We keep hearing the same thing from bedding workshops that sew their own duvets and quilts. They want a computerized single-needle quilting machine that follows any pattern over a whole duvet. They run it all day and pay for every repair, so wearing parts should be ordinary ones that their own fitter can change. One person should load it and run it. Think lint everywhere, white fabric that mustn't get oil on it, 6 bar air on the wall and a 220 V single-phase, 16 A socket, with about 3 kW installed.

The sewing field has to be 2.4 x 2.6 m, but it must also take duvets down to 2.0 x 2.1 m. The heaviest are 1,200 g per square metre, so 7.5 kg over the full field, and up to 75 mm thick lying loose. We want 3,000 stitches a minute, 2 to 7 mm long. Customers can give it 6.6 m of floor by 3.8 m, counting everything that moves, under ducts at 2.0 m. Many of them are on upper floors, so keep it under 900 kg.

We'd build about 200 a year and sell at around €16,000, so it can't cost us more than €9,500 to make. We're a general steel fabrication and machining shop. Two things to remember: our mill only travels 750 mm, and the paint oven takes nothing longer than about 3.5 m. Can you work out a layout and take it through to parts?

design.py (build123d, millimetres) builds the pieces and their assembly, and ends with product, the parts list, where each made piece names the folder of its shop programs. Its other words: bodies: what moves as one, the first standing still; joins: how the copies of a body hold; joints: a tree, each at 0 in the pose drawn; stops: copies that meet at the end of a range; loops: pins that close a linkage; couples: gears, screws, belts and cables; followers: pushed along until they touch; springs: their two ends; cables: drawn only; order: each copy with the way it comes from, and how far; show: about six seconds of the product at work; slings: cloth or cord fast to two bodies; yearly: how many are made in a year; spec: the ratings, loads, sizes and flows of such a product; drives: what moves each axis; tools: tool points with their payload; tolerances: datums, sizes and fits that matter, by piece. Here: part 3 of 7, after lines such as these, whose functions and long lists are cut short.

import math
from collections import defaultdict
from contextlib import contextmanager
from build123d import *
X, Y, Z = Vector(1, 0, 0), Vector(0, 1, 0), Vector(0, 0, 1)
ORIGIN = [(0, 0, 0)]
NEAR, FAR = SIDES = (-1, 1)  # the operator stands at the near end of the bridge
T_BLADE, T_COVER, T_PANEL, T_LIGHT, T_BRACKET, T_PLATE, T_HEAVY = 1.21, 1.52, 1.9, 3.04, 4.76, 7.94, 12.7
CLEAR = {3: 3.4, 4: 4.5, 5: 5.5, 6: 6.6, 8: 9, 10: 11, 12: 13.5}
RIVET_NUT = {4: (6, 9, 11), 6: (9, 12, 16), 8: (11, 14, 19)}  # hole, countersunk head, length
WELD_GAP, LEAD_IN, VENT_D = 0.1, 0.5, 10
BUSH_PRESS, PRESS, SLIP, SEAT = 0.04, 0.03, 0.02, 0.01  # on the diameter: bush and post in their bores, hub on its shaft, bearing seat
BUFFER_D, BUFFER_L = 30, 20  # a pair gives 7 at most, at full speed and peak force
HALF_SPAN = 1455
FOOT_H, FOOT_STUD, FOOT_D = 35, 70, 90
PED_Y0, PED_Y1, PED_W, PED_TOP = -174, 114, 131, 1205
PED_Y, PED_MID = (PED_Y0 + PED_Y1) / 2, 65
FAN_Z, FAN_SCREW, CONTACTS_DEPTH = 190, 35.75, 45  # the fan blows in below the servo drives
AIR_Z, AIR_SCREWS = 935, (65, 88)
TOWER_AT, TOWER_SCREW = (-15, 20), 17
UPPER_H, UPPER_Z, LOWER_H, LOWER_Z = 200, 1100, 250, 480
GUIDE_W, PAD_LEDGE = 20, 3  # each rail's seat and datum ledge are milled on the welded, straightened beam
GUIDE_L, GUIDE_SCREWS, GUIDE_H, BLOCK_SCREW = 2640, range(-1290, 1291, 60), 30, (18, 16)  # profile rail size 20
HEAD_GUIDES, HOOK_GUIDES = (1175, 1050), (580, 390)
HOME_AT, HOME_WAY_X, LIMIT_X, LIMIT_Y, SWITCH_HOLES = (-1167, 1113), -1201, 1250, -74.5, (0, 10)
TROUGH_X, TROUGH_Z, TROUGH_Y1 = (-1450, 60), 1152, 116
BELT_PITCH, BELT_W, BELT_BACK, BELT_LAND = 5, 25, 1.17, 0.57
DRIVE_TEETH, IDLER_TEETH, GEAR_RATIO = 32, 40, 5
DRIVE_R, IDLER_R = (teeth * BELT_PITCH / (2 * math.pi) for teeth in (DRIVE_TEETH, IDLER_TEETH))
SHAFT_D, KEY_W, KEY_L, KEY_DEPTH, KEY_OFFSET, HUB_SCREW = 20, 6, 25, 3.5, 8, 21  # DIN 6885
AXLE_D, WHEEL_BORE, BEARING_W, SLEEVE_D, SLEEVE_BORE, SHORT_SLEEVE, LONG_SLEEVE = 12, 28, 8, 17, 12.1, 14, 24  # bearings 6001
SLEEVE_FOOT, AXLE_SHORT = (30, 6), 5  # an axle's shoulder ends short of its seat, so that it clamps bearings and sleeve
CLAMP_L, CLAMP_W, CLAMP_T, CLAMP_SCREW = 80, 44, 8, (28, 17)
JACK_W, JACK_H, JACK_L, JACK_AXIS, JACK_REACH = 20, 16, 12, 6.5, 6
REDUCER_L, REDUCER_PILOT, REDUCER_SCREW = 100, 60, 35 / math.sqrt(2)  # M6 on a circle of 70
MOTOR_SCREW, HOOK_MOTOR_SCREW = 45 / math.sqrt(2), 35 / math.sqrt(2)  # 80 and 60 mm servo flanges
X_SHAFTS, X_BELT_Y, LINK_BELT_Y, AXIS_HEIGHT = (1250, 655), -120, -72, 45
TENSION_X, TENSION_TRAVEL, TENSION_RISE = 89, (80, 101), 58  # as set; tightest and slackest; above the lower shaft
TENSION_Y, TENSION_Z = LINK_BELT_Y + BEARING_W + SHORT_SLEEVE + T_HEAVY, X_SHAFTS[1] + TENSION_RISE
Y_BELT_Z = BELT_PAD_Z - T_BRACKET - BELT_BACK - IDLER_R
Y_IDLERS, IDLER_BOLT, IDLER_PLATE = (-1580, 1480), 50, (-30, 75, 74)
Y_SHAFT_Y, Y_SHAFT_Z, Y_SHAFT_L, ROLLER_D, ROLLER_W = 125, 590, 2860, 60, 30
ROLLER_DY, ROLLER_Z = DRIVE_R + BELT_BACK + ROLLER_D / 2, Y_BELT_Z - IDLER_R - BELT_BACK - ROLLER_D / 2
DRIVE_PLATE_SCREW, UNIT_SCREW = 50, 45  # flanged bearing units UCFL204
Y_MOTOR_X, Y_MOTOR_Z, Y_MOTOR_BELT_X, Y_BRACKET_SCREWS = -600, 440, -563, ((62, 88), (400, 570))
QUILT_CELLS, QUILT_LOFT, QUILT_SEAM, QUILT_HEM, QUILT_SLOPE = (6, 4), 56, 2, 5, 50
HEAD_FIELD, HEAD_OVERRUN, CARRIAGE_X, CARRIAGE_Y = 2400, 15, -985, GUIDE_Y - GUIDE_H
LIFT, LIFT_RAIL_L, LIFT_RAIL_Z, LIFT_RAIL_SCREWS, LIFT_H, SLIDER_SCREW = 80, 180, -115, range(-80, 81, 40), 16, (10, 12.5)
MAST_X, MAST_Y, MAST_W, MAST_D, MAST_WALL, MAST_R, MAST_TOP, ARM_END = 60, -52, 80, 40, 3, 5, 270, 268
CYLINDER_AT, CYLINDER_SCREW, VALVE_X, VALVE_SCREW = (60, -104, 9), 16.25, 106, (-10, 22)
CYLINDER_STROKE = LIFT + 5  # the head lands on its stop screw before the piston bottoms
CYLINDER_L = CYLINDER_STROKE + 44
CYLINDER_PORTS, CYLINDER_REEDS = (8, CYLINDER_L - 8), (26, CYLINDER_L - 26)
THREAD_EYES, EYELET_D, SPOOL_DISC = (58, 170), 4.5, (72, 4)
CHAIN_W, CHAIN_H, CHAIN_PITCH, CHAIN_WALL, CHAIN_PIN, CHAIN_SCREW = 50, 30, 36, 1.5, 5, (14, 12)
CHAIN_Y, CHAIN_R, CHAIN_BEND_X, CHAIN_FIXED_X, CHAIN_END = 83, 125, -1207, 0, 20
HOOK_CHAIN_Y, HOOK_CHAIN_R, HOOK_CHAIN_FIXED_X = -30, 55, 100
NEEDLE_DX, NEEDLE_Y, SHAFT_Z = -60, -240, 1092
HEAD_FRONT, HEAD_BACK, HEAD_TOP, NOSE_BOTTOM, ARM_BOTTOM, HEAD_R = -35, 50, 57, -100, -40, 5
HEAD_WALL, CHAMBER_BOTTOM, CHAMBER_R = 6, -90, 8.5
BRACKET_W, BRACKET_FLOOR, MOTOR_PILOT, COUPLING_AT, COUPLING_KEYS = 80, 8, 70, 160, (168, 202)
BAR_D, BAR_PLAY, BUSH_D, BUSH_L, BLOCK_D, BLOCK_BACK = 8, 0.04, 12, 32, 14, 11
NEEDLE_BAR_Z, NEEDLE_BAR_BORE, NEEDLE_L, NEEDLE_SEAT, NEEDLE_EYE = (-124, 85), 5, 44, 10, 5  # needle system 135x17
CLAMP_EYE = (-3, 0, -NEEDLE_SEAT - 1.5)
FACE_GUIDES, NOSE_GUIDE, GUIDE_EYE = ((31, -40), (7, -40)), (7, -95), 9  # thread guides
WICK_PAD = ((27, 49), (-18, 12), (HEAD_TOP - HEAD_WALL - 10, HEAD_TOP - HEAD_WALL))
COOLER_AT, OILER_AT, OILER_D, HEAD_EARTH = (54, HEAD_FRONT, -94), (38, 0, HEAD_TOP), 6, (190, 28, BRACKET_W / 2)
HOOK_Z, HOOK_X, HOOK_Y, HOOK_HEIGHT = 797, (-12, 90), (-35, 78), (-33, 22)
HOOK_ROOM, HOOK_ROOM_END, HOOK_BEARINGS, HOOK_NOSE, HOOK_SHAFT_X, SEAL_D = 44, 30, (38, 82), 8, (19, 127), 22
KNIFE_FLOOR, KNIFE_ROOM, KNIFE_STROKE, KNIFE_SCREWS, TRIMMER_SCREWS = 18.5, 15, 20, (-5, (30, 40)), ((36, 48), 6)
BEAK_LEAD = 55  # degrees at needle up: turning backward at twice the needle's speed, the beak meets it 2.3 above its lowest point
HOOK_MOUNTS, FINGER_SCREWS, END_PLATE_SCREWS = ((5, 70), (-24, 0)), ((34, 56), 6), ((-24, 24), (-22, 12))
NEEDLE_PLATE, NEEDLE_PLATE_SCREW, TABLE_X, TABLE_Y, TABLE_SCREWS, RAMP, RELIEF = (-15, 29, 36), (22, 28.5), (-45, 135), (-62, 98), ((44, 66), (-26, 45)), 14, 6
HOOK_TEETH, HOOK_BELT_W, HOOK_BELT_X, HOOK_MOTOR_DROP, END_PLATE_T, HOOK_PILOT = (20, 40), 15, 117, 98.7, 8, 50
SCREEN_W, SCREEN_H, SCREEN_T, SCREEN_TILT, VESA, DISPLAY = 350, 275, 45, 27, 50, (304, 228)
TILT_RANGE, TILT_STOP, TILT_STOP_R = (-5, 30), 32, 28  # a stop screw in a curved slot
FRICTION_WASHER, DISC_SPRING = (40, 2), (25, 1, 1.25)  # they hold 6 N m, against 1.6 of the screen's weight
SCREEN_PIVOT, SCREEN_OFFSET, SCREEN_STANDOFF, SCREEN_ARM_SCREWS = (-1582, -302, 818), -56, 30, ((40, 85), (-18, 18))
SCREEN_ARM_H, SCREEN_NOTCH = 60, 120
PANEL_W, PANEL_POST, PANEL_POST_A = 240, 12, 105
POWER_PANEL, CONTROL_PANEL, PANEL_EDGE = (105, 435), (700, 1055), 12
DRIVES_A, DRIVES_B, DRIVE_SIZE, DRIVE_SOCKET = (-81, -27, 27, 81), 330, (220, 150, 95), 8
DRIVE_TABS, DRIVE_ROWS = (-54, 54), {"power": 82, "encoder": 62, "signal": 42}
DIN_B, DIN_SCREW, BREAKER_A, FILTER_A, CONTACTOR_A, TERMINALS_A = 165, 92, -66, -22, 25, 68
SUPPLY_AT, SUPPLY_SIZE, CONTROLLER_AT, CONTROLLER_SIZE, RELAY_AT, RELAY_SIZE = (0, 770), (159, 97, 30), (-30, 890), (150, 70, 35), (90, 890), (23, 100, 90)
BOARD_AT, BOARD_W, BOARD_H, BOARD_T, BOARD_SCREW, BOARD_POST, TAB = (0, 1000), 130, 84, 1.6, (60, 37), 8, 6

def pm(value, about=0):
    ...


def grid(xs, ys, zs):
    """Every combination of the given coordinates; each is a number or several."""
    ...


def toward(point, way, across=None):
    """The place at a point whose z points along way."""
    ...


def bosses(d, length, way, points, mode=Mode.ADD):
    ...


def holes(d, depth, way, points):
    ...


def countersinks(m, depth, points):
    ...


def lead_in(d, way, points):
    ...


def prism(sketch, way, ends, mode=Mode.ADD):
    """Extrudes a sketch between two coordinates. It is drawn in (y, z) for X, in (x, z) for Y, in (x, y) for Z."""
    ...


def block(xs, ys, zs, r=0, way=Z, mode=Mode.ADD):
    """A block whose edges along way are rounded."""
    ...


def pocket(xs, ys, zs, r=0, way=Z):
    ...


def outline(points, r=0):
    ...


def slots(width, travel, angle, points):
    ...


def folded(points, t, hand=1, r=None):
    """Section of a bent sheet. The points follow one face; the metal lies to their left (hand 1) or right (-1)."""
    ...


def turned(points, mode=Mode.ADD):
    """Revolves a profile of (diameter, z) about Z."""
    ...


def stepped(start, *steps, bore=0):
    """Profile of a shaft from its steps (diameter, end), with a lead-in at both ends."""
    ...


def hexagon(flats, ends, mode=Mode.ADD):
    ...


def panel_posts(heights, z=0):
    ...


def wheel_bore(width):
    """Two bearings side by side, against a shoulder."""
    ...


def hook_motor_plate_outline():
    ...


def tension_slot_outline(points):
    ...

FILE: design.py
def make_hook_motor_plate():
    """Slides down on its four screws to tension the belt, and keeps the hook shaft's bearings in their bore."""
    with BuildPart() as plate:
        prism(hook_motor_plate_outline(), X, (0, END_PLATE_T))
        holes(WHEEL_BORE - 4, END_PLATE_T, X, ORIGIN)
        prism(tension_slot_outline(grid(*END_PLATE_SCREWS, 0)), X, (0, END_PLATE_T), Mode.SUBTRACT)
        holes(HOOK_PILOT, END_PLATE_T, X, [(0, 0, -HOOK_MOTOR_DROP)])
        lead_in(HOOK_PILOT, X, [(0, 0, -HOOK_MOTOR_DROP)])
        holes(5, END_PLATE_T, X, grid(0, pm(HOOK_MOTOR_SCREW), pm(HOOK_MOTOR_SCREW, -HOOK_MOTOR_DROP)))
    return plate.part


def make_support_plate():
    """Carries the quilt round the needle; its four ramps lead the quilt up onto it."""
    ramps = lambda ends: folded([(ends[0] - RAMP, -RAMP), (ends[0], 0), (ends[1], 0), (ends[1] + RAMP, -RAMP)], T_LIGHT)
    with BuildPart() as plate:
        prism(ramps(TABLE_X), Y, (TABLE_Y[0] + RELIEF, HOOK_Y[1] - 2))
        prism(ramps(TABLE_Y), X, (TABLE_X[0] + RELIEF, TABLE_X[1] - RELIEF))
        pocket((NEEDLE_PLATE[0] - 0.2, NEEDLE_PLATE[1] + 0.2), pm(NEEDLE_PLATE[2] + 0.2), (0, T_LIGHT), 3)
        countersinks(3, T_LIGHT, grid(*TABLE_SCREWS, T_LIGHT))
    return plate.part


def make_needle_plate():
    with BuildPart() as plate:
        block(NEEDLE_PLATE[:2], pm(NEEDLE_PLATE[2]), (0, T_LIGHT), 3)
        holes(2.5, T_LIGHT, Z, ORIGIN)
        countersinks(3, T_LIGHT, grid(NEEDLE_PLATE_SCREW[0], pm(NEEDLE_PLATE_SCREW[1]), T_LIGHT))
    return plate.part


KNIFE_BEVEL, FIXED_EDGE, FIXED_EDGE_Y, KNIFE_TAB, TRIMMER_W = 30, -13, (-5, 2.5), -3 - KNIFE_STROKE, 15
KNIFE_POINT, BARB_TIP, BARB_ROOT, BARB_BEVEL, KNIFE_BACK, KNIFE_ARM = (-6, 1), (-17, -4), (-15, 1.5), 60, 5.5, (-33, -25)
TRIMMER_PORT = (8, -TRIMMER_W / 2, 4)
TRIMMER_Y = HOOK_Y[0] - TRIMMER_W / 2


def make_fixed_knife():
    """Its edge lies under the barb only, out of the way of the thread that leads to the needle."""
    run, (front, rear), (x, ys) = T_BLADE / math.tan(math.radians(KNIFE_BEVEL)), FIXED_EDGE_Y, KNIFE_SCREWS
    neck, back, seat = FIXED_EDGE - 4, FIXED_EDGE - 13, (ys[0] - 6, ys[1] + 6)
    with BuildPart() as knife:
        prism(outline([(FIXED_EDGE, front), (FIXED_EDGE, rear), (neck, rear), (neck, seat[0] - 5), (neck + 5, seat[0]), (x + 6, seat[0]), (x + 6, seat[1]),
                       (x - 6, seat[1]), (back, ys[0]), (back, front)]), Z, (0, T_BLADE))
        prism(outline([(FIXED_EDGE, T_BLADE), (FIXED_EDGE - run, 0), (FIXED_EDGE, 0)]), Y, FIXED_EDGE_Y, Mode.SUBTRACT)
        holes(CLEAR[3], T_BLADE, Z, grid(*KNIFE_SCREWS, 0))
    return knife.part


MOVING_KNIFE_Z = KNIFE_FLOOR + T_BLADE + 0.05


def make_moving_knife():
    """Going out, its point parts the loop: the leg to the needle slides along its smooth back, while the leg to the cloth and the bobbin thread
    fall in behind the barb. Coming home, the barb draws these two out and shears them on the fixed knife."""
    ys, (back, front), (left, right) = pm(6, TRIMMER_Y), KNIFE_ARM, (KNIFE_TAB + 3.5, KNIFE_TAB + 12)
    edge = Vector(BARB_TIP) - Vector(BARB_ROOT)
    across = Plane(BARB_ROOT, Z.cross(edge), edge)
    with BuildPart() as knife:
        prism(folded([(KNIFE_TAB, -23), (KNIFE_TAB, 0), (right, 0)], T_BLADE), Y, ys)
        prism(outline([(left, ys[0]), (right, ys[0]), (right, -26), (front, -12), (front, BARB_ROOT[1]), BARB_ROOT, BARB_TIP, (BARB_TIP[0] + 3, BARB_TIP[1]), KNIFE_POINT,
                       (BARB_ROOT[0], KNIFE_BACK), (back, KNIFE_BACK), (back, -16), (left, -30)]), Z, (0, T_BLADE))
        extrude(across * outline([(0, 0), (T_BLADE / math.tan(math.radians(BARB_BEVEL)), T_BLADE), (0, T_BLADE)]), edge.length, edge.normalized(), mode=Mode.SUBTRACT)
        holes(CLEAR[3], T_BLADE, -X, grid(KNIFE_TAB, TRIMMER_Y, pm(4, TRIMMER_SCREWS[1] - MOVING_KNIFE_Z)))
    return knife.part


def make_hook_finger():
    """Its notch holds the bobbin basket still, and leaves the thread room to slip by."""
    with BuildPart() as finger:
        prism(outline([(-7, 11.5), (-2.5, 11.5), (-2.5, 14.5), (2.5, 14.5), (2.5, 11.5), (20, 11.5), (26, 0), (62, 0), (62, 18), (-7, 18)], 0.8), X, (-T_PANEL, 0))
        holes(CLEAR[3], T_PANEL, -X, grid(0, *FINGER_SCREWS))
    return finger.part


# ---------------------------------------------------------------- screen bracket and control panels

def make_screen_arm():
    wall, half = PED_Y0 - SCREEN_PIVOT[1], SCREEN_ARM_H / 2
    xs = [-HALF_SPAN - x - SCREEN_PIVOT[0] for x in SCREEN_ARM_SCREWS[0]]
    with BuildPart() as arm:
        prism(folded([(max(xs) + 14, wall), (0, wall), (0, wall - 30)], T_PLATE), Z, pm(half))
        prism(outline([(wall - 30, -half), (wall - 30, half), (0, 20), (0, -20)]), X, (0, T_PLATE))
        bosses(40, T_PLATE, X, ORIGIN)
        holes(10.2, T_PLATE, X, ORIGIN)
        holes(5, T_PLATE, X, [(Y * TILT_STOP_R).rotate(Axis.X, TILT_STOP)])
        holes(CLEAR[6], T_PLATE, -Y, grid(xs, wall, SCREEN_ARM_SCREWS[1]))
    return arm.part


def make_screen_cradle():
    with BuildSketch() as slot:
        SlotArc(Edge.make_circle(TILT_STOP_R, Plane.XY, *sorted(TILT_STOP - SCREEN_TILT - a for a in TILT_RANGE)), 6.2)
    with BuildPart() as cradle:
        prism(folded([(0, -22), (0, SCREEN_STANDOFF), (SCREEN_OFFSET - VESA - 22, SCREEN_STANDOFF)], T_BRACKET), Y, pm(VESA + 10))
        holes(10.2, T_BRACKET, -X, ORIGIN)
        prism(slot.sketch, X, (-T_BRACKET, 0), Mode.SUBTRACT)
        holes(CLEAR[4], T_BRACKET, -Z, grid(pm(VESA, SCREEN_OFFSET - 12), pm(VESA), SCREEN_STANDOFF))
    return cradle.part


def tab_screws(at, size, z=0):
    return grid(at[0], pm(size[1] / 2 + TAB, at[1]), z)


EARTH_AT = (105, 222)


def make_power_panel():
    with BuildPart() as panel:
        block(pm(PANEL_W / 2), POWER_PANEL, (-T_BRACKET, 0), 4)
        holes(CLEAR[5], T_BRACKET, -Z, panel_posts(POWER_PANEL))
        holes(4, T_BRACKET, -Z, tab_screws((DRIVE_TABS, DRIVES_B), DRIVE_SIZE) + grid(pm(DIN_SCREW), DIN_B, 0) + grid(*EARTH_AT, 0))
    return panel.part


def board_screws(z=0):
    return grid(pm(BOARD_SCREW[0], BOARD_AT[0]), pm(BOARD_SCREW[1], BOARD_AT[1]), z)

def make_control_panel():
    with BuildPart() as panel:
        block(pm(PANEL_W / 2), CONTROL_PANEL, (-T_BRACKET, 0), 4)
        holes(CLEAR[5], T_BRACKET, -Z, panel_posts(CONTROL_PANEL))
        holes(4, T_BRACKET, -Z, tab_screws(SUPPLY_AT, SUPPLY_SIZE) + tab_screws(CONTROLLER_AT, CONTROLLER_SIZE) + tab_screws(RELAY_AT, RELAY_SIZE))
        holes(3, T_BRACKET, -Z, board_screws())
    return panel.part


def make_interface_board():
    with BuildPart() as board:
        block(pm(BOARD_W / 2), pm(BOARD_H / 2), (0, BOARD_T))
        holes(3.2, BOARD_T, Z, grid(pm(BOARD_SCREW[0]), pm(BOARD_SCREW[1]), 0))
    return board.part


# ---------------------------------------------------------------- standard parts

CAP_HEAD = {3: (5.5, 2.5), 4: (7, 3), 5: (8.5, 4), 6: (10, 5), 8: (13, 6), 10: (16, 8), 12: (18, 10)}  # ISO 4762: head, key
BUTTON_HEAD = {3: (5.7, 2), 4: (7.6, 2.5), 5: (9.5, 3), 6: (10.5, 4), 8: (14, 5)}  # ISO 7380: head, key
NUT = {4: (7, 3.2), 5: (8, 4.7), 6: (10, 5.2), 8: (13, 6.8), 10: (16, 8.4), 16: (24, 14.8)}  # ISO 4032: flats, height


def make_cap_screw(m, length):
    head, key = CAP_HEAD[m]
    with BuildPart() as screw:
        turned([(0, -length), (m, -length), (m, 0), (head, 0), (head, m), (0, m)])
        hexagon(key, (0.45 * m, m), Mode.SUBTRACT)
    return screw.part


def make_button_screw(m, length):
    head, key = BUTTON_HEAD[m]
    with BuildPart() as screw:
        turned([(0, -length), (m, -length), (m, 0), (head, 0), (head, 0.08 * m), (0.9 * head, 0.22 * m), (0.45 * head, 0.55 * m), (0, 0.55 * m)])
        hexagon(key, (0.22 * m, m), Mode.SUBTRACT)
    return screw.part


def make_countersunk_screw(m, length):
    with BuildPart() as screw:
        turned([(0, -length), (m, -length), (m, -0.62 * m), (2.24 * m, 0), (0, 0)])
        hexagon(BUTTON_HEAD[m][1], (-0.44 * m, 0), Mode.SUBTRACT)
    return screw.part


def make_hexagon_screw(m, length):
    with BuildPart() as screw:
        bosses(m, length, -Z, ORIGIN)
        hexagon(NUT[m][0], (0, round(0.65 * m)))
    return screw.part


def make_set_screw(m, length):
    with BuildPart() as screw:
        bosses(m, length, -Z, ORIGIN)
        hexagon(m / 2, (-0.4 * length, 0), Mode.SUBTRACT)
    return screw.part


def make_tapping_screw():
    with BuildPart() as screw:
        turned([(0, -9.5), (0.8, -9.5), (4.2, -6.1), (4.2, 0), (8, 0), (8, 2), (5.2, 3.5), (0, 3.5)])
        pocket(pm(2), pm(0.5), (1.6, 3.5))
        pocket(pm(0.5), pm(2), (1.6, 3.5))
    return screw.part


def make_nut(m):
    with BuildPart() as nut:
        hexagon(NUT[m][0], (0, NUT[m][1]))
        holes(m, NUT[m][1], Z, ORIGIN)
    return nut.part


def make_lock_nut():
    with BuildPart() as nut:
        add(make_nut(10))
        turned([(10, 8.4), (15, 8.4), (15, 10.3), (12.8, 11.4), (10, 11.4)])
    return nut.part


def make_earth_stud():
    with BuildPart() as stud:
        turned([(0, -8), (5, -8), (5, 0), (11, 0), (11, 2), (8.5, 2), (8.5, 7), (0, 7)])
        hexagon(4, (4, 7), Mode.SUBTRACT)
    return stud.part


def make_weld_stud():
    with BuildPart() as stud:
        turned([(0, 0), (6.5, 0), (6.5, 1), (4.5, 1), (4.5, 2), (5, 2), (5, 12), (0, 12)])
    return stud.part


def make_rivet_nut(m):
    hole, head, length = RIVET_NUT[m]
    neck = length - m - 1
    with BuildPart() as nut:
        turned([(m + 0.8, 0), (head, 0), (hole, (hole - head) / 2), (hole, LEAD_IN - length), (hole - 2 * LEAD_IN, -length), (m, -length), (m, -neck), (m + 0.8, -neck)])
    return nut.part


def make_ring(bore, outside, width):
    with BuildPart() as ring:
        bosses(outside, width, Z, ORIGIN)
        holes(bore, width, Z, ORIGIN)
    return ring.part


def make_dowel(d, length):
    with BuildPart() as pin:
        turned(stepped(0, (d, length)))
    return pin.part


def make_shoulder_screw(d, length, m, thread, head, height):
    ground, top = d - 0.03, length + height
    with BuildPart() as screw:
        turned([(0, -thread), (m, -thread), (m, 0), (ground, 0), (ground, length), (head - 1, length), (head, length + 0.5), (head, top), (0, top)])
        hexagon(d / 2, (top - 0.6 * height, top), Mode.SUBTRACT)
    return screw.part


def make_key():
    with BuildPart() as key:
        prism(slots(KEY_W, KEY_L - KEY_W, 90, [(0, 0)]), X, (0, KEY_W))
    return key.part


def make_standoff(m, length, flats):
    with BuildPart() as post:
        hexagon(flats, (0, length))
        bosses(m, m + 2, -Z, ORIGIN)
        holes(m, m + 3, -Z, [(0, 0, length)])
    return post.part


def make_hole_plug():
    with BuildPart() as plug:
        turned([(0, 1.5), (22, 1.5), (24, 0), (19.8, 0), (19.8, -5.1), (20.7, -5.2), (19, -9), (17.8, -9), (17.8, 0), (0, 0)])
    return plug.part


def make_buffer():
    with BuildPart() as buffer:
        turned([(0, -10), (8, -10), (8, 0), (BUFFER_D, 0), (BUFFER_D, BUFFER_L - 2), (BUFFER_D - 4, BUFFER_L), (0, BUFFER_L)])
    return buffer.part


def make_thumb_screw():
    with BuildPart() as screw:
        turned(stepped(-20, (6, 0), (12, 10), (24, 15)))
    return screw.part


def make_disc_spring():
    d, t, height = DISC_SPRING
    with BuildPart() as spring:
        turned([(d, 0), (d, t), (12, height), (10.2, height), (10.2, height - t), (d - 2, 0)])
    return spring.part


def make_frame_bumper():
    with BuildPart() as bumper:
        bosses(38, 34, Z, ORIGIN)
        fillet(bumper.edges().sort_by(Axis.Z)[-1], 12)
    return bumper.part


def make_clamping_lever():
    with BuildPart() as lever:
        turned([(0, -16), (7, -16), (8, -15.5), (8, 0), (16, 0), (16, 12), (22, 12), (21, 36), (15, 40), (0, 40)])
        prism(outline([(0, 22), (78, 47), (78, 55), (0, 36)], 2), Y, pm(6))
    return lever.part


def make_foot_stud():
    with BuildPart() as stud:
        bosses(16, FOOT_STUD + 25, Z, [(0, 0, -25)])
        hexagon(24, (-9, 0))
    return stud.part


def make_foot_pad():
    with BuildPart() as pad:
        turned([(0, -FOOT_H), (FOOT_D - 4, -FOOT_H), (FOOT_D, 2 - FOOT_H), (FOOT_D, -24), (FOOT_D - 14, -17), (36, -10), (16, -10), (16, -25), (0, -25)])
    return pad.part


# ---------------------------------------------------------------- guides, belts and drives

def rail_section(width, waist, height, play=0):
    w, n = width / 2 + play, waist / 2 + play
    half = [(w, 0), (w, 0.45 * height), (n, 0.58 * height), (n, 0.68 * height), (w, 0.8 * height), (w, height + play)]
    return outline(half + [(-y, z) for y, z in half[::-1]])


def make_guide_rail():
    with BuildPart() as rail:
        prism(rail_section(GUIDE_W, 14.6, 17.5), X, pm(GUIDE_L / 2))
        holes(6, 17.5, Z, grid(GUIDE_SCREWS, 0, 0))
        holes(9.5, 8.5, Z, grid(GUIDE_SCREWS, 0, 9))
    return rail.part


def make_guide_block():
    with BuildPart() as runner:
        block(pm(25.25), pm(22), (4.6, GUIDE_H))
        block(pm(38.75), pm(21.3), (4.6, GUIDE_H - 1.3))  # end caps with wipers
        prism(rail_section(GUIDE_W, 14.6, 17.5, 0.05), X, pm(40), Mode.SUBTRACT)
        holes(5, 6, -Z, grid(pm(BLOCK_SCREW[0]), pm(BLOCK_SCREW[1]), GUIDE_H))
    return runner.part


def make_lift_rail():
    with BuildPart() as rail:
        prism(rail_section(15, 12.5, 10), X, pm(LIFT_RAIL_L / 2))
        holes(3.5, 10, Z, grid(LIFT_RAIL_SCREWS, 0, 0))
        holes(6, 4.5, Z, grid(LIFT_RAIL_SCREWS, 0, 5.5))
    return rail.part


def make_lift_block():
    with BuildPart() as runner:
        block(pm(13.35), pm(16), (4, LIFT_H))
        block(pm(21), pm(15.5), (4, LIFT_H - 0.6))
        prism(rail_section(15, 12.5, 10, 0.05), X, pm(22), Mode.SUBTRACT)
        holes(3, 4, -Z, grid(pm(SLIDER_SCREW[0]), pm(SLIDER_SCREW[1]), LIFT_H))
    return runner.part


def pitch_radius(teeth):
    return teeth * BELT_PITCH / (2 * math.pi)


def clamp_hub(z, length):
    """The slit of a hub, and the screw across it."""
    pocket((-21, 0), pm(0.75), pm(length / 2, z))
    bosses(5, 6, Y, [(-14, -3, z)])
    holes(8, 15, Y, [(-14, 7, z)])


def toothed_rim(teeth, belt):
    """Teeth and both flanges of a pulley, about the middle of its belt."""
    r, half = pitch_radius(teeth) - BELT_LAND, belt / 2 + 1
    with BuildSketch() as rim:
        Circle(r)
        with PolarLocations(r - 1, teeth):
            Trapezoid(3.4, 2.3, 72, rotation=90, mode=Mode.SUBTRACT)
    prism(rim.sketch, Z, pm(half))
    bosses(2 * r + 5, 1.5, Z, grid(0, 0, (-half - 1.5, half)))


def make_pulley(teeth, belt, bore, hub, hub_l, key):
    half = belt / 2 + 2.5
    with BuildPart() as wheel:
        toothed_rim(teeth, belt)
        bosses(hub, hub_l, Z, [(0, 0, half)])
        holes(bore, 2 * half + hub_l, Z, [(0, 0, -half)])
        holes(5, hub, Y, [(0, 0, half + hub_l / 2)])
        if key:
            pocket((0, bore / 2 + key / 2 - 0.2), pm(key / 2), (-half, half + hub_l))
    return wheel.part


def make_clamp_pulley():
    """Loosened, it lets the frame be squared to the bridge, or the hook be set to the needle."""
    half = BELT_W / 2 + 2.5
    with BuildPart() as wheel:
        toothed_rim(DRIVE_TEETH, BELT_W)
        bosses(42, 12, Z, [(0, 0, half)])
        holes(SHAFT_D, 2 * half + 12, Z, [(0, 0, -half)])
        clamp_hub(HUB_SCREW, 12)
    return wheel.part


def make_idler(teeth):
    bore = wheel_bore(BELT_W + 5)
    with BuildPart() as wheel:
        toothed_rim(teeth, BELT_W)
        turned([(0, bore[0][1]), *bore, (0, bore[-1][1])], Mode.SUBTRACT)
    return wheel.part


def belt_loop(wheels, lift):
    """Outline round wheels (u, v, pitch radius), counter-clockwise; a negative radius runs on the belt's back."""
    circles = [(Vector(u, v), r + lift) for u, v, r in wheels]
    runs = []
    for (a, ra), (b, rb) in zip(circles, circles[1:] + circles[:1]):
        out = (b - a).normalized().rotate(Axis.Z, -math.degrees(math.acos((ra - rb) / (b - a).length)))
        runs.append((a + out * ra, b + out * rb))
    with BuildSketch() as loop:
        with BuildLine():
            for (start, end), (following, _) in zip(runs, runs[1:] + runs[:1]):
                Line(start, end)
                TangentArc(end, following, tangent=end - start)
        make_face()
    return loop.sketch


def belt(wheels, width, way):
    """Drawn from its back to the land between its teeth"""
    with BuildPart() as band:
        prism(belt_loop(wheels, BELT_BACK), way, pm(width / 2))
        prism(belt_loop(wheels, -BELT_LAND), way, pm(width / 2), Mode.SUBTRACT)
    return band.part


def make_carriage_belt():
    return belt([(x, 0, DRIVE_R) for x in pm(HALF_SPAN + PED_MID)], BELT_W, Y)


def make_linking_belt():
    roller = (TENSION_X - PED_MID, TENSION_RISE, -ROLLER_D / 2 - BELT_BACK)
    return belt([(0, 0, DRIVE_R), roller, (0, X_SHAFTS[0] - X_SHAFTS[1], DRIVE_R)], BELT_W, Y)


def make_frame_belt():
    roller = lambda y: (y, ROLLER_Z - Y_BELT_Z, -ROLLER_D / 2 - BELT_BACK)
    front, rear = pm(ROLLER_DY, Y_SHAFT_Y)
    return belt([(Y_IDLERS[0], 0, IDLER_R), roller(front), (Y_SHAFT_Y, Y_SHAFT_Z - Y_BELT_Z, DRIVE_R), roller(rear), (Y_IDLERS[1], 0, IDLER_R)], BELT_W, X)


def make_motor_belt():
    return belt([(0, 0, DRIVE_R), (0, Y_SHAFT_Z - Y_MOTOR_Z, DRIVE_R)], BELT_W, X)


def make_hook_belt():
    return belt([(0, 0, pitch_radius(HOOK_TEETH[0])), (0, -HOOK_MOTOR_DROP, pitch_radius(HOOK_TEETH[1]))], HOOK_BELT_W, X)


def make_belt_clamp():
    with BuildPart() as plate:
        block(pm(CLAMP_L / 2), pm(CLAMP_W / 2), (0, CLAMP_T))
        with GridLocations(BELT_PITCH, 0, CLAMP_L // BELT_PITCH, 1):
            Box(3, BELT_W + 1, 4.2, mode=Mode.SUBTRACT)
        holes(CLEAR[5], CLAMP_T, Z, grid(pm(CLAMP_SCREW[0]), pm(CLAMP_SCREW[1]), 0))
    return plate.part


def make_flanged_bearing_housing():
    with BuildPart() as housing:
        prism(outline([(-72, 0), (0, -34), (72, 0), (0, 34)], 11.5), Z, (0, 12))
        bosses(60, 25.5, Z, ORIGIN)
        holes(28.8, 25.5, Z, ORIGIN)
        holes(33.2, 8.2, Z, [(0, 0, 10.9)])  # ball track
        holes(12, 12, Z, grid(pm(UNIT_SCREW), 0, 0))
    return housing.part


def make_flanged_bearing_ring():
    with BuildPart() as ring:
        bosses(28.2, 31, Z, [(0, 0, 2.3)])
        bosses(33, 8, Z, [(0, 0, 11)])
        holes(SHAFT_D, 34, Z, ORIGIN)
        holes(5, 15, Y, [(0, 0, 29)])
    return ring.part


def make_servo_stator(size, length, pilot, screw, m, shaft):
    """The flange lies on z = 0. Power and encoder sockets stand on the +x side, and open to the rear."""
    half, flange = size / 2, 2 * m - 2
    with BuildPart() as motor:
        block(pm(half), pm(half), (30 - length, 0), 5)
        for p in grid(pm(half), pm(half), 0):
            pocket(pm(half - screw + m + 1, p.X), pm(half - screw + m + 1, p.Y), (-length, -flange), m)
        turned([(0, -length), (size - 16, -length), (size - 6, 5 - length), (size - 6, 30 - length), (0, 30 - length)])  # encoder cap
        bosses(pilot - SLIP, 3, Z, ORIGIN)
        holes(CLEAR[m], flange, -Z, grid(pm(screw), pm(screw), 0))
        holes(shaft + 0.2, length - 20, -Z, [(0, 0, 3)])
        holes(half + 0.6, length - 59.6, -Z, [(0, 0, -14.8)])
        for y in pm(9):
            block((half, half + 14), pm(7, y), (34 - length, 58 - length), 2)
    return motor.part


def make_servo_rotor(size, length, shaft, reach, key):
    with BuildPart() as rotor:
        turned(stepped(24 - length, (shaft, 45 - length), (size / 2, -15), (shaft, reach)))
        if key:
            prism(slots(key, 14, 90, [(0, reach - 11)]), X, (0, shaft / 2 + 2))
    return rotor.part


def make_reducer_housing():
    with BuildPart() as housing:
        bosses(80, REDUCER_L - 35, -Z, ORIGIN)
        block(pm(40), pm(40), (-REDUCER_L, 35 - REDUCER_L), 5)
        bosses(REDUCER_PILOT - SLIP, 3, Z, ORIGIN)
        turned([(0, 3), (25.2, 3), (25.2, -24.9), (56, -24.9), (56, -55.1), (14.2, -55.1), (14.2, -59.9), (36.2, -59.9), (36.2, -92.1), (30, -92.1),
                (30, 4 - REDUCER_L), (MOTOR_PILOT, 4 - REDUCER_L), (MOTOR_PILOT, -REDUCER_L), (0, -REDUCER_L)], Mode.SUBTRACT)
        holes(6, 12, -Z, grid(pm(REDUCER_SCREW), pm(REDUCER_SCREW), 0))
        holes(6, 12, Z, grid(pm(MOTOR_SCREW), pm(MOTOR_SCREW), -REDUCER_L))
    return housing.part


def make_reducer_output():
    with BuildPart() as carrier:
        turned(stepped(-55, (54, -25), (25, 4), (SHAFT_D, 40)))
        holes(14.4, 16, Z, [(0, 0, -55)])
        prism(slots(KEY_W, KEY_L - KEY_W, 90, [(0, 25)]), X, (0, SHAFT_D / 2 + KEY_W - KEY_DEPTH))
    return carrier.part


def make_reducer_input():
    with BuildPart() as sun:
        turned(stepped(-92, (36, -60), (14, -40)))
        holes(19, 28, Z, [(0, 0, -92)])
    return sun.part


def make_coupling(first, second, key):
    with BuildPart() as coupling:
        turned([(first, 0), (40, 0), (40, 17), (37, 17), (37, 33), (40, 33), (40, 50), (second, 50), (second, 22), (first, 22)])
        for z in (8, 42):
            clamp_hub(z, 16)
        if key:
            pocket((0, second / 2 + key / 2 - 0.2), pm(key / 2), (22, 50))
    return coupling.part


def carrier_path(fixed, bend, radius, end, rise):
    """Middle line of a cable carrier in (x, z): the lower run, the bend, and the upper run to the moving end."""
    with BuildLine() as path:
        Line((fixed, 0), (bend, 0))
        if rise > 2 * radius:  # the upper run arches up to the mast
            loop = CenterArc((bend, radius), radius, -90, -155)
            Spline(loop @ 1, (end, rise), tangents=(loop % 1, (1, 0)))
        else:
            loop = CenterArc((bend, radius), radius, -90, -180)
            Line(loop @ 1, (end, rise))
    return Wire(path.edges())


HEAD_CARRIER = (CHAIN_FIXED_X, CHAIN_BEND_X, CHAIN_R, CARRIAGE_X + CHAIN_END, HEAD_GUIDES[0] + MAST_TOP - TROUGH_Z)
HOOK_CARRIER = (HOOK_CHAIN_FIXED_X, CARRIAGE_X - 110, HOOK_CHAIN_R, CARRIAGE_X + CHAIN_END, 2 * HOOK_CHAIN_R)


def make_cable_carrier(fixed, bend, radius, end, rise):
    path, half = carrier_path(fixed, bend, radius, end, rise), CHAIN_H / 2 - 0.2
    count = round(path.length / CHAIN_PITCH)
    pins = [path @ (k / count) for k in range(count + 1)]
    links = [toward((a + b) / 2, Z, b - a) for a, b in zip(pins, pins[1:])]
    reach = CHAIN_PITCH / 2 - 4
    edge = lambda hand: [(at * Pos(u, hand * v)).position for at in links for u, v in ((-reach - 2, half - 6), (-reach, half), (reach, half), (reach + 2, half - 6))]
    tips = [[(at * Pos(way * (reach + 11), way * v)).position for v in pm(-6)] for at, way in ((links[-1], 1), (links[0], -1))]
    with BuildSketch() as cheek:
        add(outline(edge(1) + tips[0] + edge(-1)[::-1] + tips[1]))
        with Locations(pins[0], pins[-1]):
            Circle(CHAIN_PIN / 2, mode=Mode.SUBTRACT)
    with BuildSketch() as rungs:
        with Locations(*[at * Pos(0, v) for at in links for v in pm(half - 1)]):
            Rectangle(2 * reach - 2, CHAIN_WALL)
    with BuildPart() as carrier:
        for y in pm((CHAIN_W - CHAIN_WALL) / 2):
            prism(cheek.sketch, Y, pm(CHAIN_WALL / 2, y))
        prism(rungs.sketch, Y, pm(CHAIN_W / 2 - CHAIN_WALL / 2))
    return carrier.part


def make_carrier_end():
    """The last link snaps over its two pins."""
    half, inside = CHAIN_H / 2, CHAIN_W / 2 - CHAIN_WALL
    with BuildPart() as bracket:
        block((-3, 24), pm(inside), (-half, 3 - half))
        for side in SIDES:
            prism(outline([(-3, -half), (24, -half), (10, 8), (-3, 8)]), Y, (side * inside, side * (inside - CHAIN_WALL)))
            bosses(CHAIN_PIN, 0.7, Y * side, [(0, side * inside, 0)])
        holes(CLEAR[4], 3, Z, grid(CHAIN_SCREW[0], pm(CHAIN_SCREW[1]), -half))
    return bracket.part


# ---------------------------------------------------------------- air and oil

def make_lift_cylinder():
    with BuildPart() as barrel:
        for half, zs in ((23.5, (0, 16)), (23, (16, CYLINDER_L - 16)), (23.5, (CYLINDER_L - 16, CYLINDER_L))):
            block(pm(half), pm(half), zs, 4.7)
        holes(5.1, CYLINDER_L, Z, grid(pm(CYLINDER_SCREW), pm(CYLINDER_SCREW), 0))
        holes(12.1, 20, Z, ORIGIN)
        holes(32, CYLINDER_STROKE + 14, Z, [(0, 0, 15)])
        bosses(12, 16, -Y, grid(0, -23, CYLINDER_PORTS))  # flow controls; the lower has the pilot check, the upper a branch for the needle cooler
        for z in CYLINDER_REEDS:  # reed switches
            block((-27, -23), pm(3), pm(9, z))
    return barrel.part


def make_lift_piston():
    with BuildPart() as piston:
        turned(stepped(-7, (12, 15 + CYLINDER_STROKE), (31.9, 29 + CYLINDER_STROKE)))
        holes(8, 14, Z, [(0, 0, -7)])
    return piston.part


JOINT_L = HEAD_GUIDES[0] + CYLINDER_AT[2] - 7 - SHAFT_Z - HEAD_TOP


def make_floating_joint():
    with BuildPart() as joint:
        turned(stepped(-12, (8, 0), (18, 24), (11, JOINT_L), (8, JOINT_L + 12)))
        hexagon(19, (0, 8))
    return joint.part


def make_air_valve():
    with BuildPart() as valve:
        block((VALVE_SCREW[0] - 5, 11), pm(VALVE_SCREW[1] + 6), (0, 3), 2)
        block(pm(11), pm(16), (3, 50), 1)
        block(pm(10), pm(13), (50, 78), 3)
        block((10, 27), pm(8), (56, 74), 2)
        bosses(10, 10, -Y, grid(0, -16, (14, 36)))
        bosses(10, 8, X, [(11, 0, 25)])
        holes(CLEAR[4], 3, Z, grid(VALVE_SCREW[0], pm(VALVE_SCREW[1]), 0))
    return valve.part


def make_trimmer_cylinder():
    with BuildPart() as barrel:
        block((4, 54), pm(TRIMMER_W / 2), pm(12), 1, X)
        holes(4.1, 4, X, [(4, 0, 4)])
        holes(10, KNIFE_STROKE + 5, X, [(8, 0, 4)])
        holes(3.1, KNIFE_STROKE + 13, X, [(4, 0, -8)])
        holes(CLEAR[3], TRIMMER_W, Y, grid(TRIMMER_SCREWS[0], -TRIMMER_W / 2, 0))
    return barrel.part


def make_trimmer_piston():
    with BuildPart() as piston:
        block((KNIFE_TAB, KNIFE_TAB + 7), pm(6.5), (-11, 9))
        bosses(4, KNIFE_STROKE + 5, X, [(KNIFE_TAB + 7, 0, 4)])
        bosses(9.9, 5, X, [(8, 0, 4)])
        bosses(3, KNIFE_STROKE + 12, X, [(KNIFE_TAB + 7, 0, -8)])  # the guide rod keeps it from turning
        holes(3, 6, X, grid(KNIFE_TAB, 0, pm(4)))
    return piston.part


AIR_AXIS = (-128, 36)


def make_air_regulator():
    x, y = AIR_AXIS
    with BuildPart() as regulator:
        block((-102, -55), (0, 3), pm(12))
        block((-102, -98), (0, y), pm(12))
        block((x - 20, -98), pm(20, y), pm(18), 4)
        bosses(30, 75, Z, [(x, y, 0)])
        holes(12, 8, -Z, [(x, y, 75)])
        holes(33, 8, Z, [(x, y, -18)])
        holes(CLEAR[5], 3, Y, [(-u, 0, 0) for u in AIR_SCREWS])
    return regulator.part


def make_air_filter_bowl():
    with BuildPart() as bowl:
        turned([(0, -115), (10, -115), (10, -105), (28, -100), (36, -88), (36, -18), (33, -18), (33, -12), (29, -12), (29, -86), (0, -96)])
    return bowl.part


def make_air_inlet():
    with BuildPart() as elbow:
        hexagon(19, (75, 85))
        bosses(12, 6, -Z, [(0, 0, 75)])
        bosses(16, 22, Z, [(0, 0, 85)])
        bosses(16, 48, Y, [(0, 0, 97)])
    return elbow.part


def make_air_branch():
    with BuildPart() as branch:
        turned([(0, -20), (10.5, -20), (10.5, -9), (12, -9), (12, 0), (0, 0)])
        hexagon(17, (0, 5))
        prism(slots(11, 11, 0, [(0, 0)]), Z, (5, 28))
    return branch.part


def make_needle_cooler():
    aim = Vector(-COOLER_AT[0], NEEDLE_BAR_Z[0] - 0.75 * NEEDLE_L - COOLER_AT[2], HEAD_FRONT - 8)
    with BuildPart() as nozzle:
        turned([(0, -8), (5, -8), (5, 0), (11, 0), (11, 15), (4, 15), (4, 18), (8, 18), (8, 22), (0, 22)])
        bosses(10, 18, Y, [(0, 0, 8)])
        bosses(3, 55, aim, [(0, 0, 8)])
        holes(1.5, 56, aim, [(0, 0, 8)])
    return nozzle.part


def make_oiler():
    with BuildPart() as oiler:
        turned(stepped(-HEAD_WALL, (OILER_D + BUSH_PRESS, 0)))
        holes(2.5, 1, -Z, ORIGIN)
    return oiler.part


def make_wick_pad():
    with BuildPart() as pad:
        block(*WICK_PAD)
    return pad.part


def make_oil_pad():
    with BuildPart() as pad:
        block(pm(43), pm(56), (0, 3))
    return pad.part


def make_oil_pump():
    with BuildPart() as pump:
        block(pm(50), (-3, 0), pm(10))
        block(pm(32), (-48, 0), (-55, 20), 8)
        bosses(26, 25, Z, [(-12, -24, 20)])
        bosses(18, 8, Z, [(17, -24, 20)])
        holes(CLEAR[5], 3, -Y, grid(pm(42), 0, 0))
    return pump.part


# ---------------------------------------------------------------- sewing parts

def make_needle():
    with BuildPart() as needle:
        turned([(0, -NEEDLE_L), (1.1, 4 - NEEDLE_L), (1.1, -17), (2, -14), (2, 0), (0, 0)])
        holes(0.45, 2, X, [(-1, 0, NEEDLE_EYE - NEEDLE_L)])
    return needle.part


def make_needle_clamp():
    """Its eye leads the thread into the needle's long groove."""
    x, _, z = CLAMP_EYE
    with BuildPart() as clamp:
        turned(stepped(-NEEDLE_SEAT, (BAR_D, 0), (6, 8)))
        block(pm(1.5, x), pm(0.6), (z - 1.5, z + 3), 1, Y)
        holes(1.4, 2, Y, [(x, -1, z)])
        holes(2.05, NEEDLE_SEAT, -Z, ORIGIN)
        holes(3, BAR_D / 2, X, [(-BAR_D / 2, 0, -NEEDLE_SEAT / 2)])
    return clamp.part


def make_guide_eye():
    with BuildPart() as eye:
        bosses(4, 5.5, -Z, ORIGIN)
        hexagon(7, (0, 3))
        bosses(2, GUIDE_EYE - 2.5, Z, ORIGIN)
        with Locations(toward(Z * GUIDE_EYE, Y)):
            Torus(2.7, 1.2)
    return eye.part


def make_rotary_hook():
    """Its beak passes 0.1 from the needle."""
    with BuildPart() as throat:
        prism(outline([(-13, 0), (-13, 5.5), (11, 5.5), (11, 3.5), (-2, 0.65), (-2, 0)]), X, (0, 18))
    with BuildPart() as hook:
        turned([(27, 0.65), (34, 0.65), (34, 20), (20, 20), (20, 29), (HOOK_NOSE, 29), (HOOK_NOSE, 17), (27, 17), (27, 9.1), (29.2, 9.1), (29.2, 6.9), (27, 6.9)])
        add(throat.part, rotation=(0, 0, BEAK_LEAD), mode=Mode.SUBTRACT)
        holes(5, 3, Z, [Vector(-12.8, 0, 17).rotate(Axis.Z, BEAK_LEAD)])  # balance hole
        holes(4, 10, X, [(0, 0, 24.5)])
    return hook.part


def make_bobbin_basket():
    with BuildPart() as basket:
        turned([(22, -8), (26.9, -8), (26.9, 7), (29, 7), (29, 9), (26.9, 9), (26.9, 16.8), (0, 16.8), (0, -8), (4, -8), (4, 15), (22, 15)])
        block((11.3, 13.2), pm(2), (-14.5, -8))  # the lug that the finger holds
        pocket((9, 15), pm(2.5), pm(1.5))  # needle slot
    return basket.part


def make_bobbin():
    with BuildPart() as bobbin:
        turned([(4.1, 2), (21, 2), (21, 3), (18, 3), (18, 14), (21, 14), (21, 15), (4.1, 15)])
    return bobbin.part


def make_bobbin_case():
    with BuildPart() as case:
        turned([(4, -8), (21.9, -8), (21.9, -3), (8, -3), (8, 1.8), (4, 1.8)])
        block(pm(2.5), (3, 10), (-9, -8))
    return case.part


def make_thread_tensioner():
    with BuildPart() as tensioner:
        turned([(0, -8), (6, -8), (6, 0), (16, 0), (16, 5), (24, 6), (10, 8), (24, 10), (11, 11), (11, 20), (17, 20), (15, 29), (0, 29)])
    return tensioner.part


def make_thread_sensor():
    with BuildPart() as sensor:
        turned([(0, -8), (6, -8), (6, 0), (20, 0), (20, 6), (13, 8), (20, 10), (20, 12), (0, 12)])
    return sensor.part


def make_thread_retainer():
    """The felt in its groove keeps the slack thread from whipping."""
    with BuildPart() as retainer:
        turned([(0, -5.5), (4, -5.5), (4, 0), (22, 0), (22, GUIDE_EYE - 2), (11, GUIDE_EYE), (22, GUIDE_EYE + 2), (22, 15), (18, 17), (0, 17)])
    return retainer.part


def make_quilt_clip():
    """Stands on its screw."""
    with BuildPart() as clip:
        block(pm(20), (-14, 12), (0, T_COVER), 3)
        for x in pm(19):
            prism(outline([(-8, 0), (9, 0), (13, 20), (8, 26), (2, 22)]), X, pm(0.75, x))
        bosses(4, 50, X, [(-25, 8, 20)])
        bosses(10, 10, X, grid((-17, 7), 8, 20))  # coils of the spring
        prism(folded([(-22, 36), (10, 28), (23, 18), (24, QUILT_HEM - 1)], T_COVER), X, pm(24))
        for x in pm(23):
            prism(outline([(-8, 33), (10, 28.5), (17, 23), (8, 14)]), X, pm(0.75, x))
        bosses(5, 56, X, [(-28, 24.5, QUILT_HEM + 1.4)])
        holes(10, 20, Z, [(0, 0, 26)])
        holes(CLEAR[4], T_COVER, Z, ORIGIN)
    return clip.part


def make_thread_eyelet(length):
    with BuildPart() as eyelet:
        turned([(3.2, 1), (6, 1), (6.5, 0), (EYELET_D - 0.1, 0), (EYELET_D - 0.1, -length), (3.2, -length), (2, 1 - length), (2, 0)])
    return eyelet.part


def make_cone_core():
    with BuildPart() as core:
        turned([(10.4, 0), (40, 0), (22, 122), (10.4, 122)])
    return core.part


def make_thread_cone():
    with BuildPart() as cone:
        turned([(0, 6), (56, 6), (58, 12), (42, 104), (36, 108), (0, 108)])
        turned([(0, 0), (40, 0), (22, 122), (0, 122)], Mode.SUBTRACT)
    return cone.part


# ---------------------------------------------------------------- electrics

def make_screen_case():
    with BuildPart() as case:
        block(pm(SCREEN_W / 2), pm(SCREEN_H / 2), (0, SCREEN_T - 4), 12)
        chamfer(case.edges().group_by(Axis.Z)[0], 8)
        bosses(15, 5, -X, grid(-SCREEN_W / 2, range(-70, 71, 35), 24))  # capped USB sockets and keys
        block((10, 75), (8 - SCREEN_H / 2, 30 - SCREEN_H / 2), (-14, 0), 3)  # hood of the spare data socket
        holes(4, 8, Z, grid(pm(VESA, -12), pm(VESA), 0))
    return case.part


def make_screen_bezel():
    with BuildPart() as bezel:
        block(pm(SCREEN_W / 2), pm(SCREEN_H / 2), (SCREEN_T - 4, SCREEN_T), 12)
        chamfer(bezel.edges().group_by(Axis.Z)[-1], 2)
        pocket(pm(DISPLAY[0] / 2 + 1.5), pm(DISPLAY[1] / 2 + 1.5), (0, SCREEN_T))
    return bezel.part


def make_screen_display():
    with BuildPart() as display:
        block(pm(DISPLAY[0] / 2), pm(DISPLAY[1] / 2), (SCREEN_T - 4, SCREEN_T - 1))
    return display.part


LAMP_Z, LAMP_H, LAMP_D = (228, 290, 352), 57, 54


def make_tower_stem():
    with BuildPart() as stem:
        turned([(12, 0), (46, 0), (44, 8), (22, 8), (22, 14), (18, 16), (18, 158), (LAMP_D - 6, 162), (LAMP_D, 168), (LAMP_D, LAMP_Z[0]), (40, LAMP_Z[0]),
                (40, 409), (LAMP_D, 409), (LAMP_D, 418), (LAMP_D - 10, 423), (0, 423), (0, 20), (12, 20)])
        bosses(LAMP_D, LAMP_Z[1] - LAMP_Z[0] - LAMP_H, -Z, grid(0, 0, LAMP_Z[1:]))
        holes(4, 8, Z, grid(pm(TOWER_SCREW), 0, 0))
    return stem.part


def make_keypad():
    with BuildPart() as pad:
        block(pm(36), pm(76), (0, 3), 3)
    return pad.part


def make_keypad_keys():
    with BuildPart() as keys:
        block((-34, -8), pm(68), (3, 12), 3)
        for y in range(-57, 58, 19):
            block((-12, 8), pm(6, y), (3, 10), 2)
    return keys.part


def make_block_switch():
    with BuildPart() as switch:
        block((-18, 18), pm(9), (0, 16), 2)
        holes(CLEAR[3], 16, Z, grid(SWITCH_HOLES, 0, 0))
    return switch.part


def make_barrel_switch(length):
    with BuildPart() as switch:
        turned(stepped(0, (10.5, 6), (12, length)))
    return switch.part


def make_switch_nut():
    with BuildPart() as nut:
        hexagon(18, (0, 6))
        holes(12, 6, Z, ORIGIN)
    return nut.part


def panel_case(size, tabs=(0,)):
    """A case with screw tabs above and below."""
    w, h, d = size
    block(pm(w / 2), pm(h / 2), (0, d), 2)
    for a in tabs:
        block(pm(8, a), pm(h / 2 + 2 * TAB), (0, 3), 2)
    holes(CLEAR[4], 3, Z, tab_screws((tabs, 0), size))


def make_servo_drive():
    """Four power stages in one flat case. The sockets are on its upper and lower edges, where their cables have room."""
    w, h, d = DRIVE_SIZE
    above, below = (h / 2, h / 2 + DRIVE_SOCKET), (-h / 2 - DRIVE_SOCKET, -h / 2)
    with BuildPart() as drive:
        panel_case(DRIVE_SIZE, DRIVE_TABS)
        for a in range(-96, 97, 12):  # heat sink
            pocket(pm(4, a), pm(h / 2), (5, 30))
        for a in DRIVES_A:
            block(pm(16, a), above, pm(6, DRIVE_ROWS["power"]))
            block(pm(10, a), above, pm(5, DRIVE_ROWS["encoder"]))
        for a in (DRIVES_A[0], DRIVES_A[-1]):  # field bus, and safe torque off
            block(pm(8, a), above, pm(5, DRIVE_ROWS["signal"]))
        block(pm(20), below, pm(7, DRIVE_ROWS["power"]))  # mains
        pocket(pm(16), (48, 64), (d - 1, d))  # display
    return drive.part


def make_power_supply():
    with BuildPart() as supply:
        panel_case(SUPPLY_SIZE)
        for x in range(-60, 61, 15):
            pocket(pm(2, x), pm(35), (SUPPLY_SIZE[2] - 1, SUPPLY_SIZE[2]))
    return supply.part


def make_motion_controller():
    with BuildPart() as controller:
        panel_case(CONTROLLER_SIZE)
        for x in range(-54, 55, 36):
            block(pm(12, x), pm(7), (CONTROLLER_SIZE[2], CONTROLLER_SIZE[2] + 5))
    return controller.part


def make_safety_relay():
    with BuildPart() as relay:
        panel_case(RELAY_SIZE)
        holes(4, 2, -Z, grid((-7, 0, 7), pm(42), RELAY_SIZE[2]))
    return relay.part


def make_mounting_rail():
    half = [(13.5, 0), (13.5, 6.5), (17.5, 6.5), (17.5, 7.5), (12.5, 7.5), (12.5, 1)]
    with BuildPart() as rail:
        prism(outline(half + [(-y, z) for y, z in half[::-1]]), X, pm(DIN_SCREW + 8))
        holes(CLEAR[4], 1, Z, grid(pm(DIN_SCREW), 0, 0))
    return rail.part


def make_rail_device(width, depth):
    with BuildPart() as device:
        block(pm(width / 2), pm(35), (3, 55))
        block(pm(width / 2), pm(22), (55, depth))
        pocket(pm(width / 2), pm(17), (3, 6.5))
        pocket(pm(width / 2), pm(17.5), (6.5, 7.5))
        holes(6, 3, -Z, grid(pm(9), pm(29), 55))
    return device.part


def button_key():
    """Keeps a 22 mm button from turning in its panel."""
    block(pm(1.5), (0, 12.7), (-T_COVER, 0))


def make_stop_button():
    with BuildPart() as button:
        turned([(0, -12), (22, -12), (22, 0), (29, 0), (29, 12), (22, 12), (22, 18), (40, 20), (40, 28), (30, 33), (0, 34)])
        button_key()
    return button.part

def make_reset_button():
    with BuildPart() as button:
        turned([(0, -12), (22, -12), (22, 0), (29, 0), (29, 10), (23, 10), (23, 9), (0, 9)])
        button_key()
    return button.part


def make_isolator_handle():
    with BuildPart() as handle:
        block(pm(24), pm(24), (0, 6), 4)
        bosses(22, 26, Z, [(0, 0, -12)])
        block(pm(4), pm(19), (6, 28), 3)
    return handle.part


def make_contact_block(width, height, wall=T_PANEL):
    """Locks on the barrel of its button, behind the panel."""
    with BuildPart() as contacts:
        bosses(29, 12 - wall, Z, [(0, 0, -12)])
        block(pm(width / 2), pm(height / 2), (-CONTACTS_DEPTH, -12), 2)
        holes(22, 12, -Z, ORIGIN)
    return contacts.part


def make_filter_fan():
    with BuildPart() as fan:
        block(pm(40), pm(40), (0, 25), 4)
        holes(74, 23, Z, ORIGIN)
        for y in range(-24, 25, 8):  # louvres over the filter mat
            pocket(pm(25), pm(2.5, y), (23, 25))
        bosses(30, 21, Z, [(0, 0, 3)])
        with Locations((0, 0, 12)):
            with PolarLocations(24, 7):
                Box(22, 16, 1.2, rotation=(40, 0, 0))
        holes(CLEAR[4], 25, Z, grid(pm(FAN_SCREW), pm(FAN_SCREW), 0))
    return fan.part


def make_grommet(hole, wall, bore, head):
    with BuildPart() as ring:
        turned([(bore, head), (hole + head, head), (hole + 2 * head, 0), (hole, 0), (hole, -wall), (hole + head / 2 + 0.5, -wall), (hole - 1, -wall - head / 2 - 1), (bore, -wall - head / 2 - 1)])
    return ring.part


def make_cable_gland():
    with BuildPart() as gland:
        turned([(9, -8), (16, -8), (16, 0), (21, 0), (21, 18), (15, 24), (9, 24)])
        hexagon(22, (0, 5))
        holes(9, 5, Z, ORIGIN)
    return gland.part


def make_mains_plug():
    with BuildPart() as plug:
        turned([(0, -8), (9, -8), (9, 0), (13, 0), (20, -14), (22, -14), (22, -38), (18, -38), (18, -52), (14, -52), (14, -40), (0, -40)])
        block((8, 11), pm(1.5), (-50, -38))  # key
    return plug.part


# ---------------------------------------------------------------- words of the assembly

PLACES, BODIES = defaultdict(list), defaultdict(list, base=[])
JOINS, JOINTS, STOPS, COUPLES, LOOPS, ORDER = [], [], [], [], [], []
BENCHES = [ORDER]
BASE, FRAME, WIDTH, CARRIAGE, HOOK_CARRIAGE, HEAD = "base", "frame", "width bar", "head carriage", "hook carriage", "head"


def xyz(point):
    return [round(c, 3) + 0 for c in Vector(point)]


def place(piece, body, *places):
    """Stands copies of a piece on a body, and gives their names."""
    names = [f"{piece}-{len(PLACES[piece]) + k}" for k, _ in enumerate(places, 1)]
    PLACES[piece] += [p if isinstance(p, Location) else Pos(Vector(p)) for p in places]
    BODIES[body] += names
    return names


def copies(piece, part):
    return [at * part for at in PLACES[piece]]


def put(names, *moves):
    """A step of the assembly; the moves lead from the copies' place outward."""
    step = {"put": list(names)}
    if len(moves) > 1:
        step["path"] = [xyz(move) for move in moves]
    elif BENCHES[-1]:
        step.update({"from": xyz(moves[0].normalized()), "travel": round(moves[0].length)})
    BENCHES[-1].append(step)
    return names


def fit(piece, body, move, *places):
    return put(place(piece, body, *places), move)


def start(piece, body, at):
    return put(place(piece, body, at))


def lay(piece, body, how, at):
    names = place(piece, body, at)
    BENCHES[-1].append({"put": names, "in_place": how})
    return names


def screws(piece, body, move, points, *further):
    """Screws, nuts and other fittings whose z points the way they come from.
    Set screws, shoulder screws and all screws of head, hook and carriages go in with thread lock, which no join names"""
    return put(place(piece, body, *[toward(p, move) for p in points]), move, *further)


def join(kind, names, others):
    JOINS.extend([name, other, kind] for name in names for other in others)
    return names


@contextmanager
def bench(name, *moves, **more):
    """What is built inside goes into the machine as one."""
    BENCHES.append([])
    yield
    steps = BENCHES.pop()
    BENCHES[-1].append({"group": name, "steps": steps})
    put(["@" + name], *moves)
    BENCHES[-1][-1].update(more)


def hinge(body, on, at, axis, **more):
    JOINTS.append({"name": body, "type": "hinge", "on": on, "moves": body, "at": xyz(at), "axis": xyz(axis), **more})


def slide(name, body, on, at, axis, travel, **more):
    JOINTS.append({"name": name, "type": "slide", "on": on, "moves": body, "at": xyz(at), "axis": xyz(axis), "range": list(travel), **more})


def couple(follows, drive, between, **how):
    COUPLES.append({"follows": follows, "drive": drive, "between": between, **how})


def about(origin, points):
    return [(origin * Pos(Vector(p))).position if isinstance(origin, Location) else origin + Vector(p) for p in points]


def upright(point, way):
    """The place at a point whose z points along way, and whose y points up."""
    return toward(point, way, Z.cross(way))


def in_pedestal(side, xs, ys, zs):
    return [Vector(side * (HALF_SPAN + p.X), p.Y, p.Z) for p in grid(xs, ys, zs)]


SIDE_NAME, END_NAME = {NEAR: "near", FAR: "far"}, {-1: "front", 1: "rear"}


# ---------------------------------------------------------------- units that recur

def bearing(size, inner_body, outer_body, move, at):
    inner, outer = place(f"Bearing {size} inner", inner_body, at), place(f"Bearing {size} outer", outer_body, at)
    put(inner + outer, move)
    return inner, outer


def rivet_nuts(m, body, move, points, wall):
    join("crimp", screws(f"Rivet nut M{m}", body, move, points), wall)


def idle_wheel(piece, body, on, centre, way, sleeve=SHORT_SLEEVE):
    """Two bearings pressed into a wheel, on a shoulder screw with a spacing sleeve."""
    root = centre - way * (BEARING_W + sleeve)
    axle, spacer = ("Idler axle", "Short sleeve") if sleeve == SHORT_SLEEVE else ("Wheel axle", "Long sleeve")
    with bench(body, way * 22):
        wheel = start(piece, body, toward(centre, way))
        for step in (-BEARING_W, 0):
            join("press", bearing(6001, on, body, way * 30, toward(centre + way * step, way))[1], wheel)
        screws(axle, on, way * 100, [root + way * AXLE_SHORT])
        fit(spacer, on, -way * 80, toward(root, way))
    hinge(body, on, centre, [abs(c) for c in way])
    return wheel


def pulley_on(body, move, at, piece="Drive pulley", seat=SHAFT_D / 2, screw_z=HUB_SCREW, length=8):
    wheel = fit(piece, body, move, at)
    screws(f"Set screw M5x{length}", body, Plane(at).y_dir * 15, about(at, [(0, seat + length, screw_z)]))
    return wheel


def servo(on, body, at, name="Servo", screw=MOTOR_SCREW, kind="Cap screw M6x20", flange=10):
    back = -Plane(at).z_dir
    motor = put(place(f"{name} stator", on, at) + place(f"{name} rotor", body, at), back * 45)
    screws(kind, on, back * 25, about(at, grid(pm(screw), pm(screw), -flange)))
    return motor


def geared_servo(rotor, output, face, way, wall, sockets):
    """A servo on a planetary reducer, whose pilot sits in a wall."""
    at = toward(face, way, Z)
    sun, carrier = place("Reducer input", rotor, at), place("Reducer output", output, at)
    put(place("Reducer housing", BASE, at) + sun + carrier, -way * 50)
    screws("Cap screw M6x20" if wall > 10 else "Cap screw M6x16", BASE, way * 25, about(at, grid(pm(REDUCER_SCREW), pm(REDUCER_SCREW), wall)))
    motor = servo(BASE, rotor, toward(face - way * REDUCER_L, way, sockets))
    join("clamp", sun, motor[1:])
    hinge(rotor, BASE, face, [abs(c) for c in way])
    couple(rotor, output, sun + carrier, ratio=GEAR_RATIO, unit=True)
    return motor, carrier


def levelling_feet(points, under):
    for x, y, _ in points:
        with bench(f"foot {len(PLACES['Foot stud']) + 1}", -Z * 40):
            put(place("Foot stud", BASE, (x, y, FOOT_H)) + place("Foot pad", BASE, (x, y, FOOT_H)))
            screws("Nut M16", BASE, Z * 60, [(x, y, under - NUT[16][1])])


def jack_screw(at):
    screws("Hexagon screw M6x25", BASE, Plane(at).x_dir * 30, about(at, [(25 - JACK_REACH, 0, JACK_AXIS)]))


def flanged_bearing(face, way, move, length=25):
    at = upright(face, way)
    put(place("Flanged bearing housing", BASE, at) + place("Flanged bearing ring", "cross shaft", at), move)
    screws(f"Cap screw M10x{length}", BASE, way * (length + 5), about(at, grid(pm(UNIT_SCREW), 0, 12)))
    screws("Set screw M5x6", "cross shaft", Z * 15, about(at, [(0, SHAFT_D / 2 + 6, 29)]))


def belt_clamp(body, at, kind):
    way = Plane(at).z_dir
    clamp = fit("Belt clamp", body, way * 10, at)
    screws(kind, body, way * 22, about(at, grid(pm(CLAMP_SCREW[0]), pm(CLAMP_SCREW[1]), CLAMP_T)))
    return clamp


# ---------------------------------------------------------------- bridge and bed

BEAMS = (("Upper", UPPER_Z, UPPER_H, HEAD_GUIDES, CARRIAGE), ("Lower", LOWER_Z, LOWER_H, HOOK_GUIDES, HOOK_CARRIAGE))
ON_TENSION_BRACKET = upright(*in_pedestal(FAR, 0, TENSION_Y, TENSION_Z), -Y)
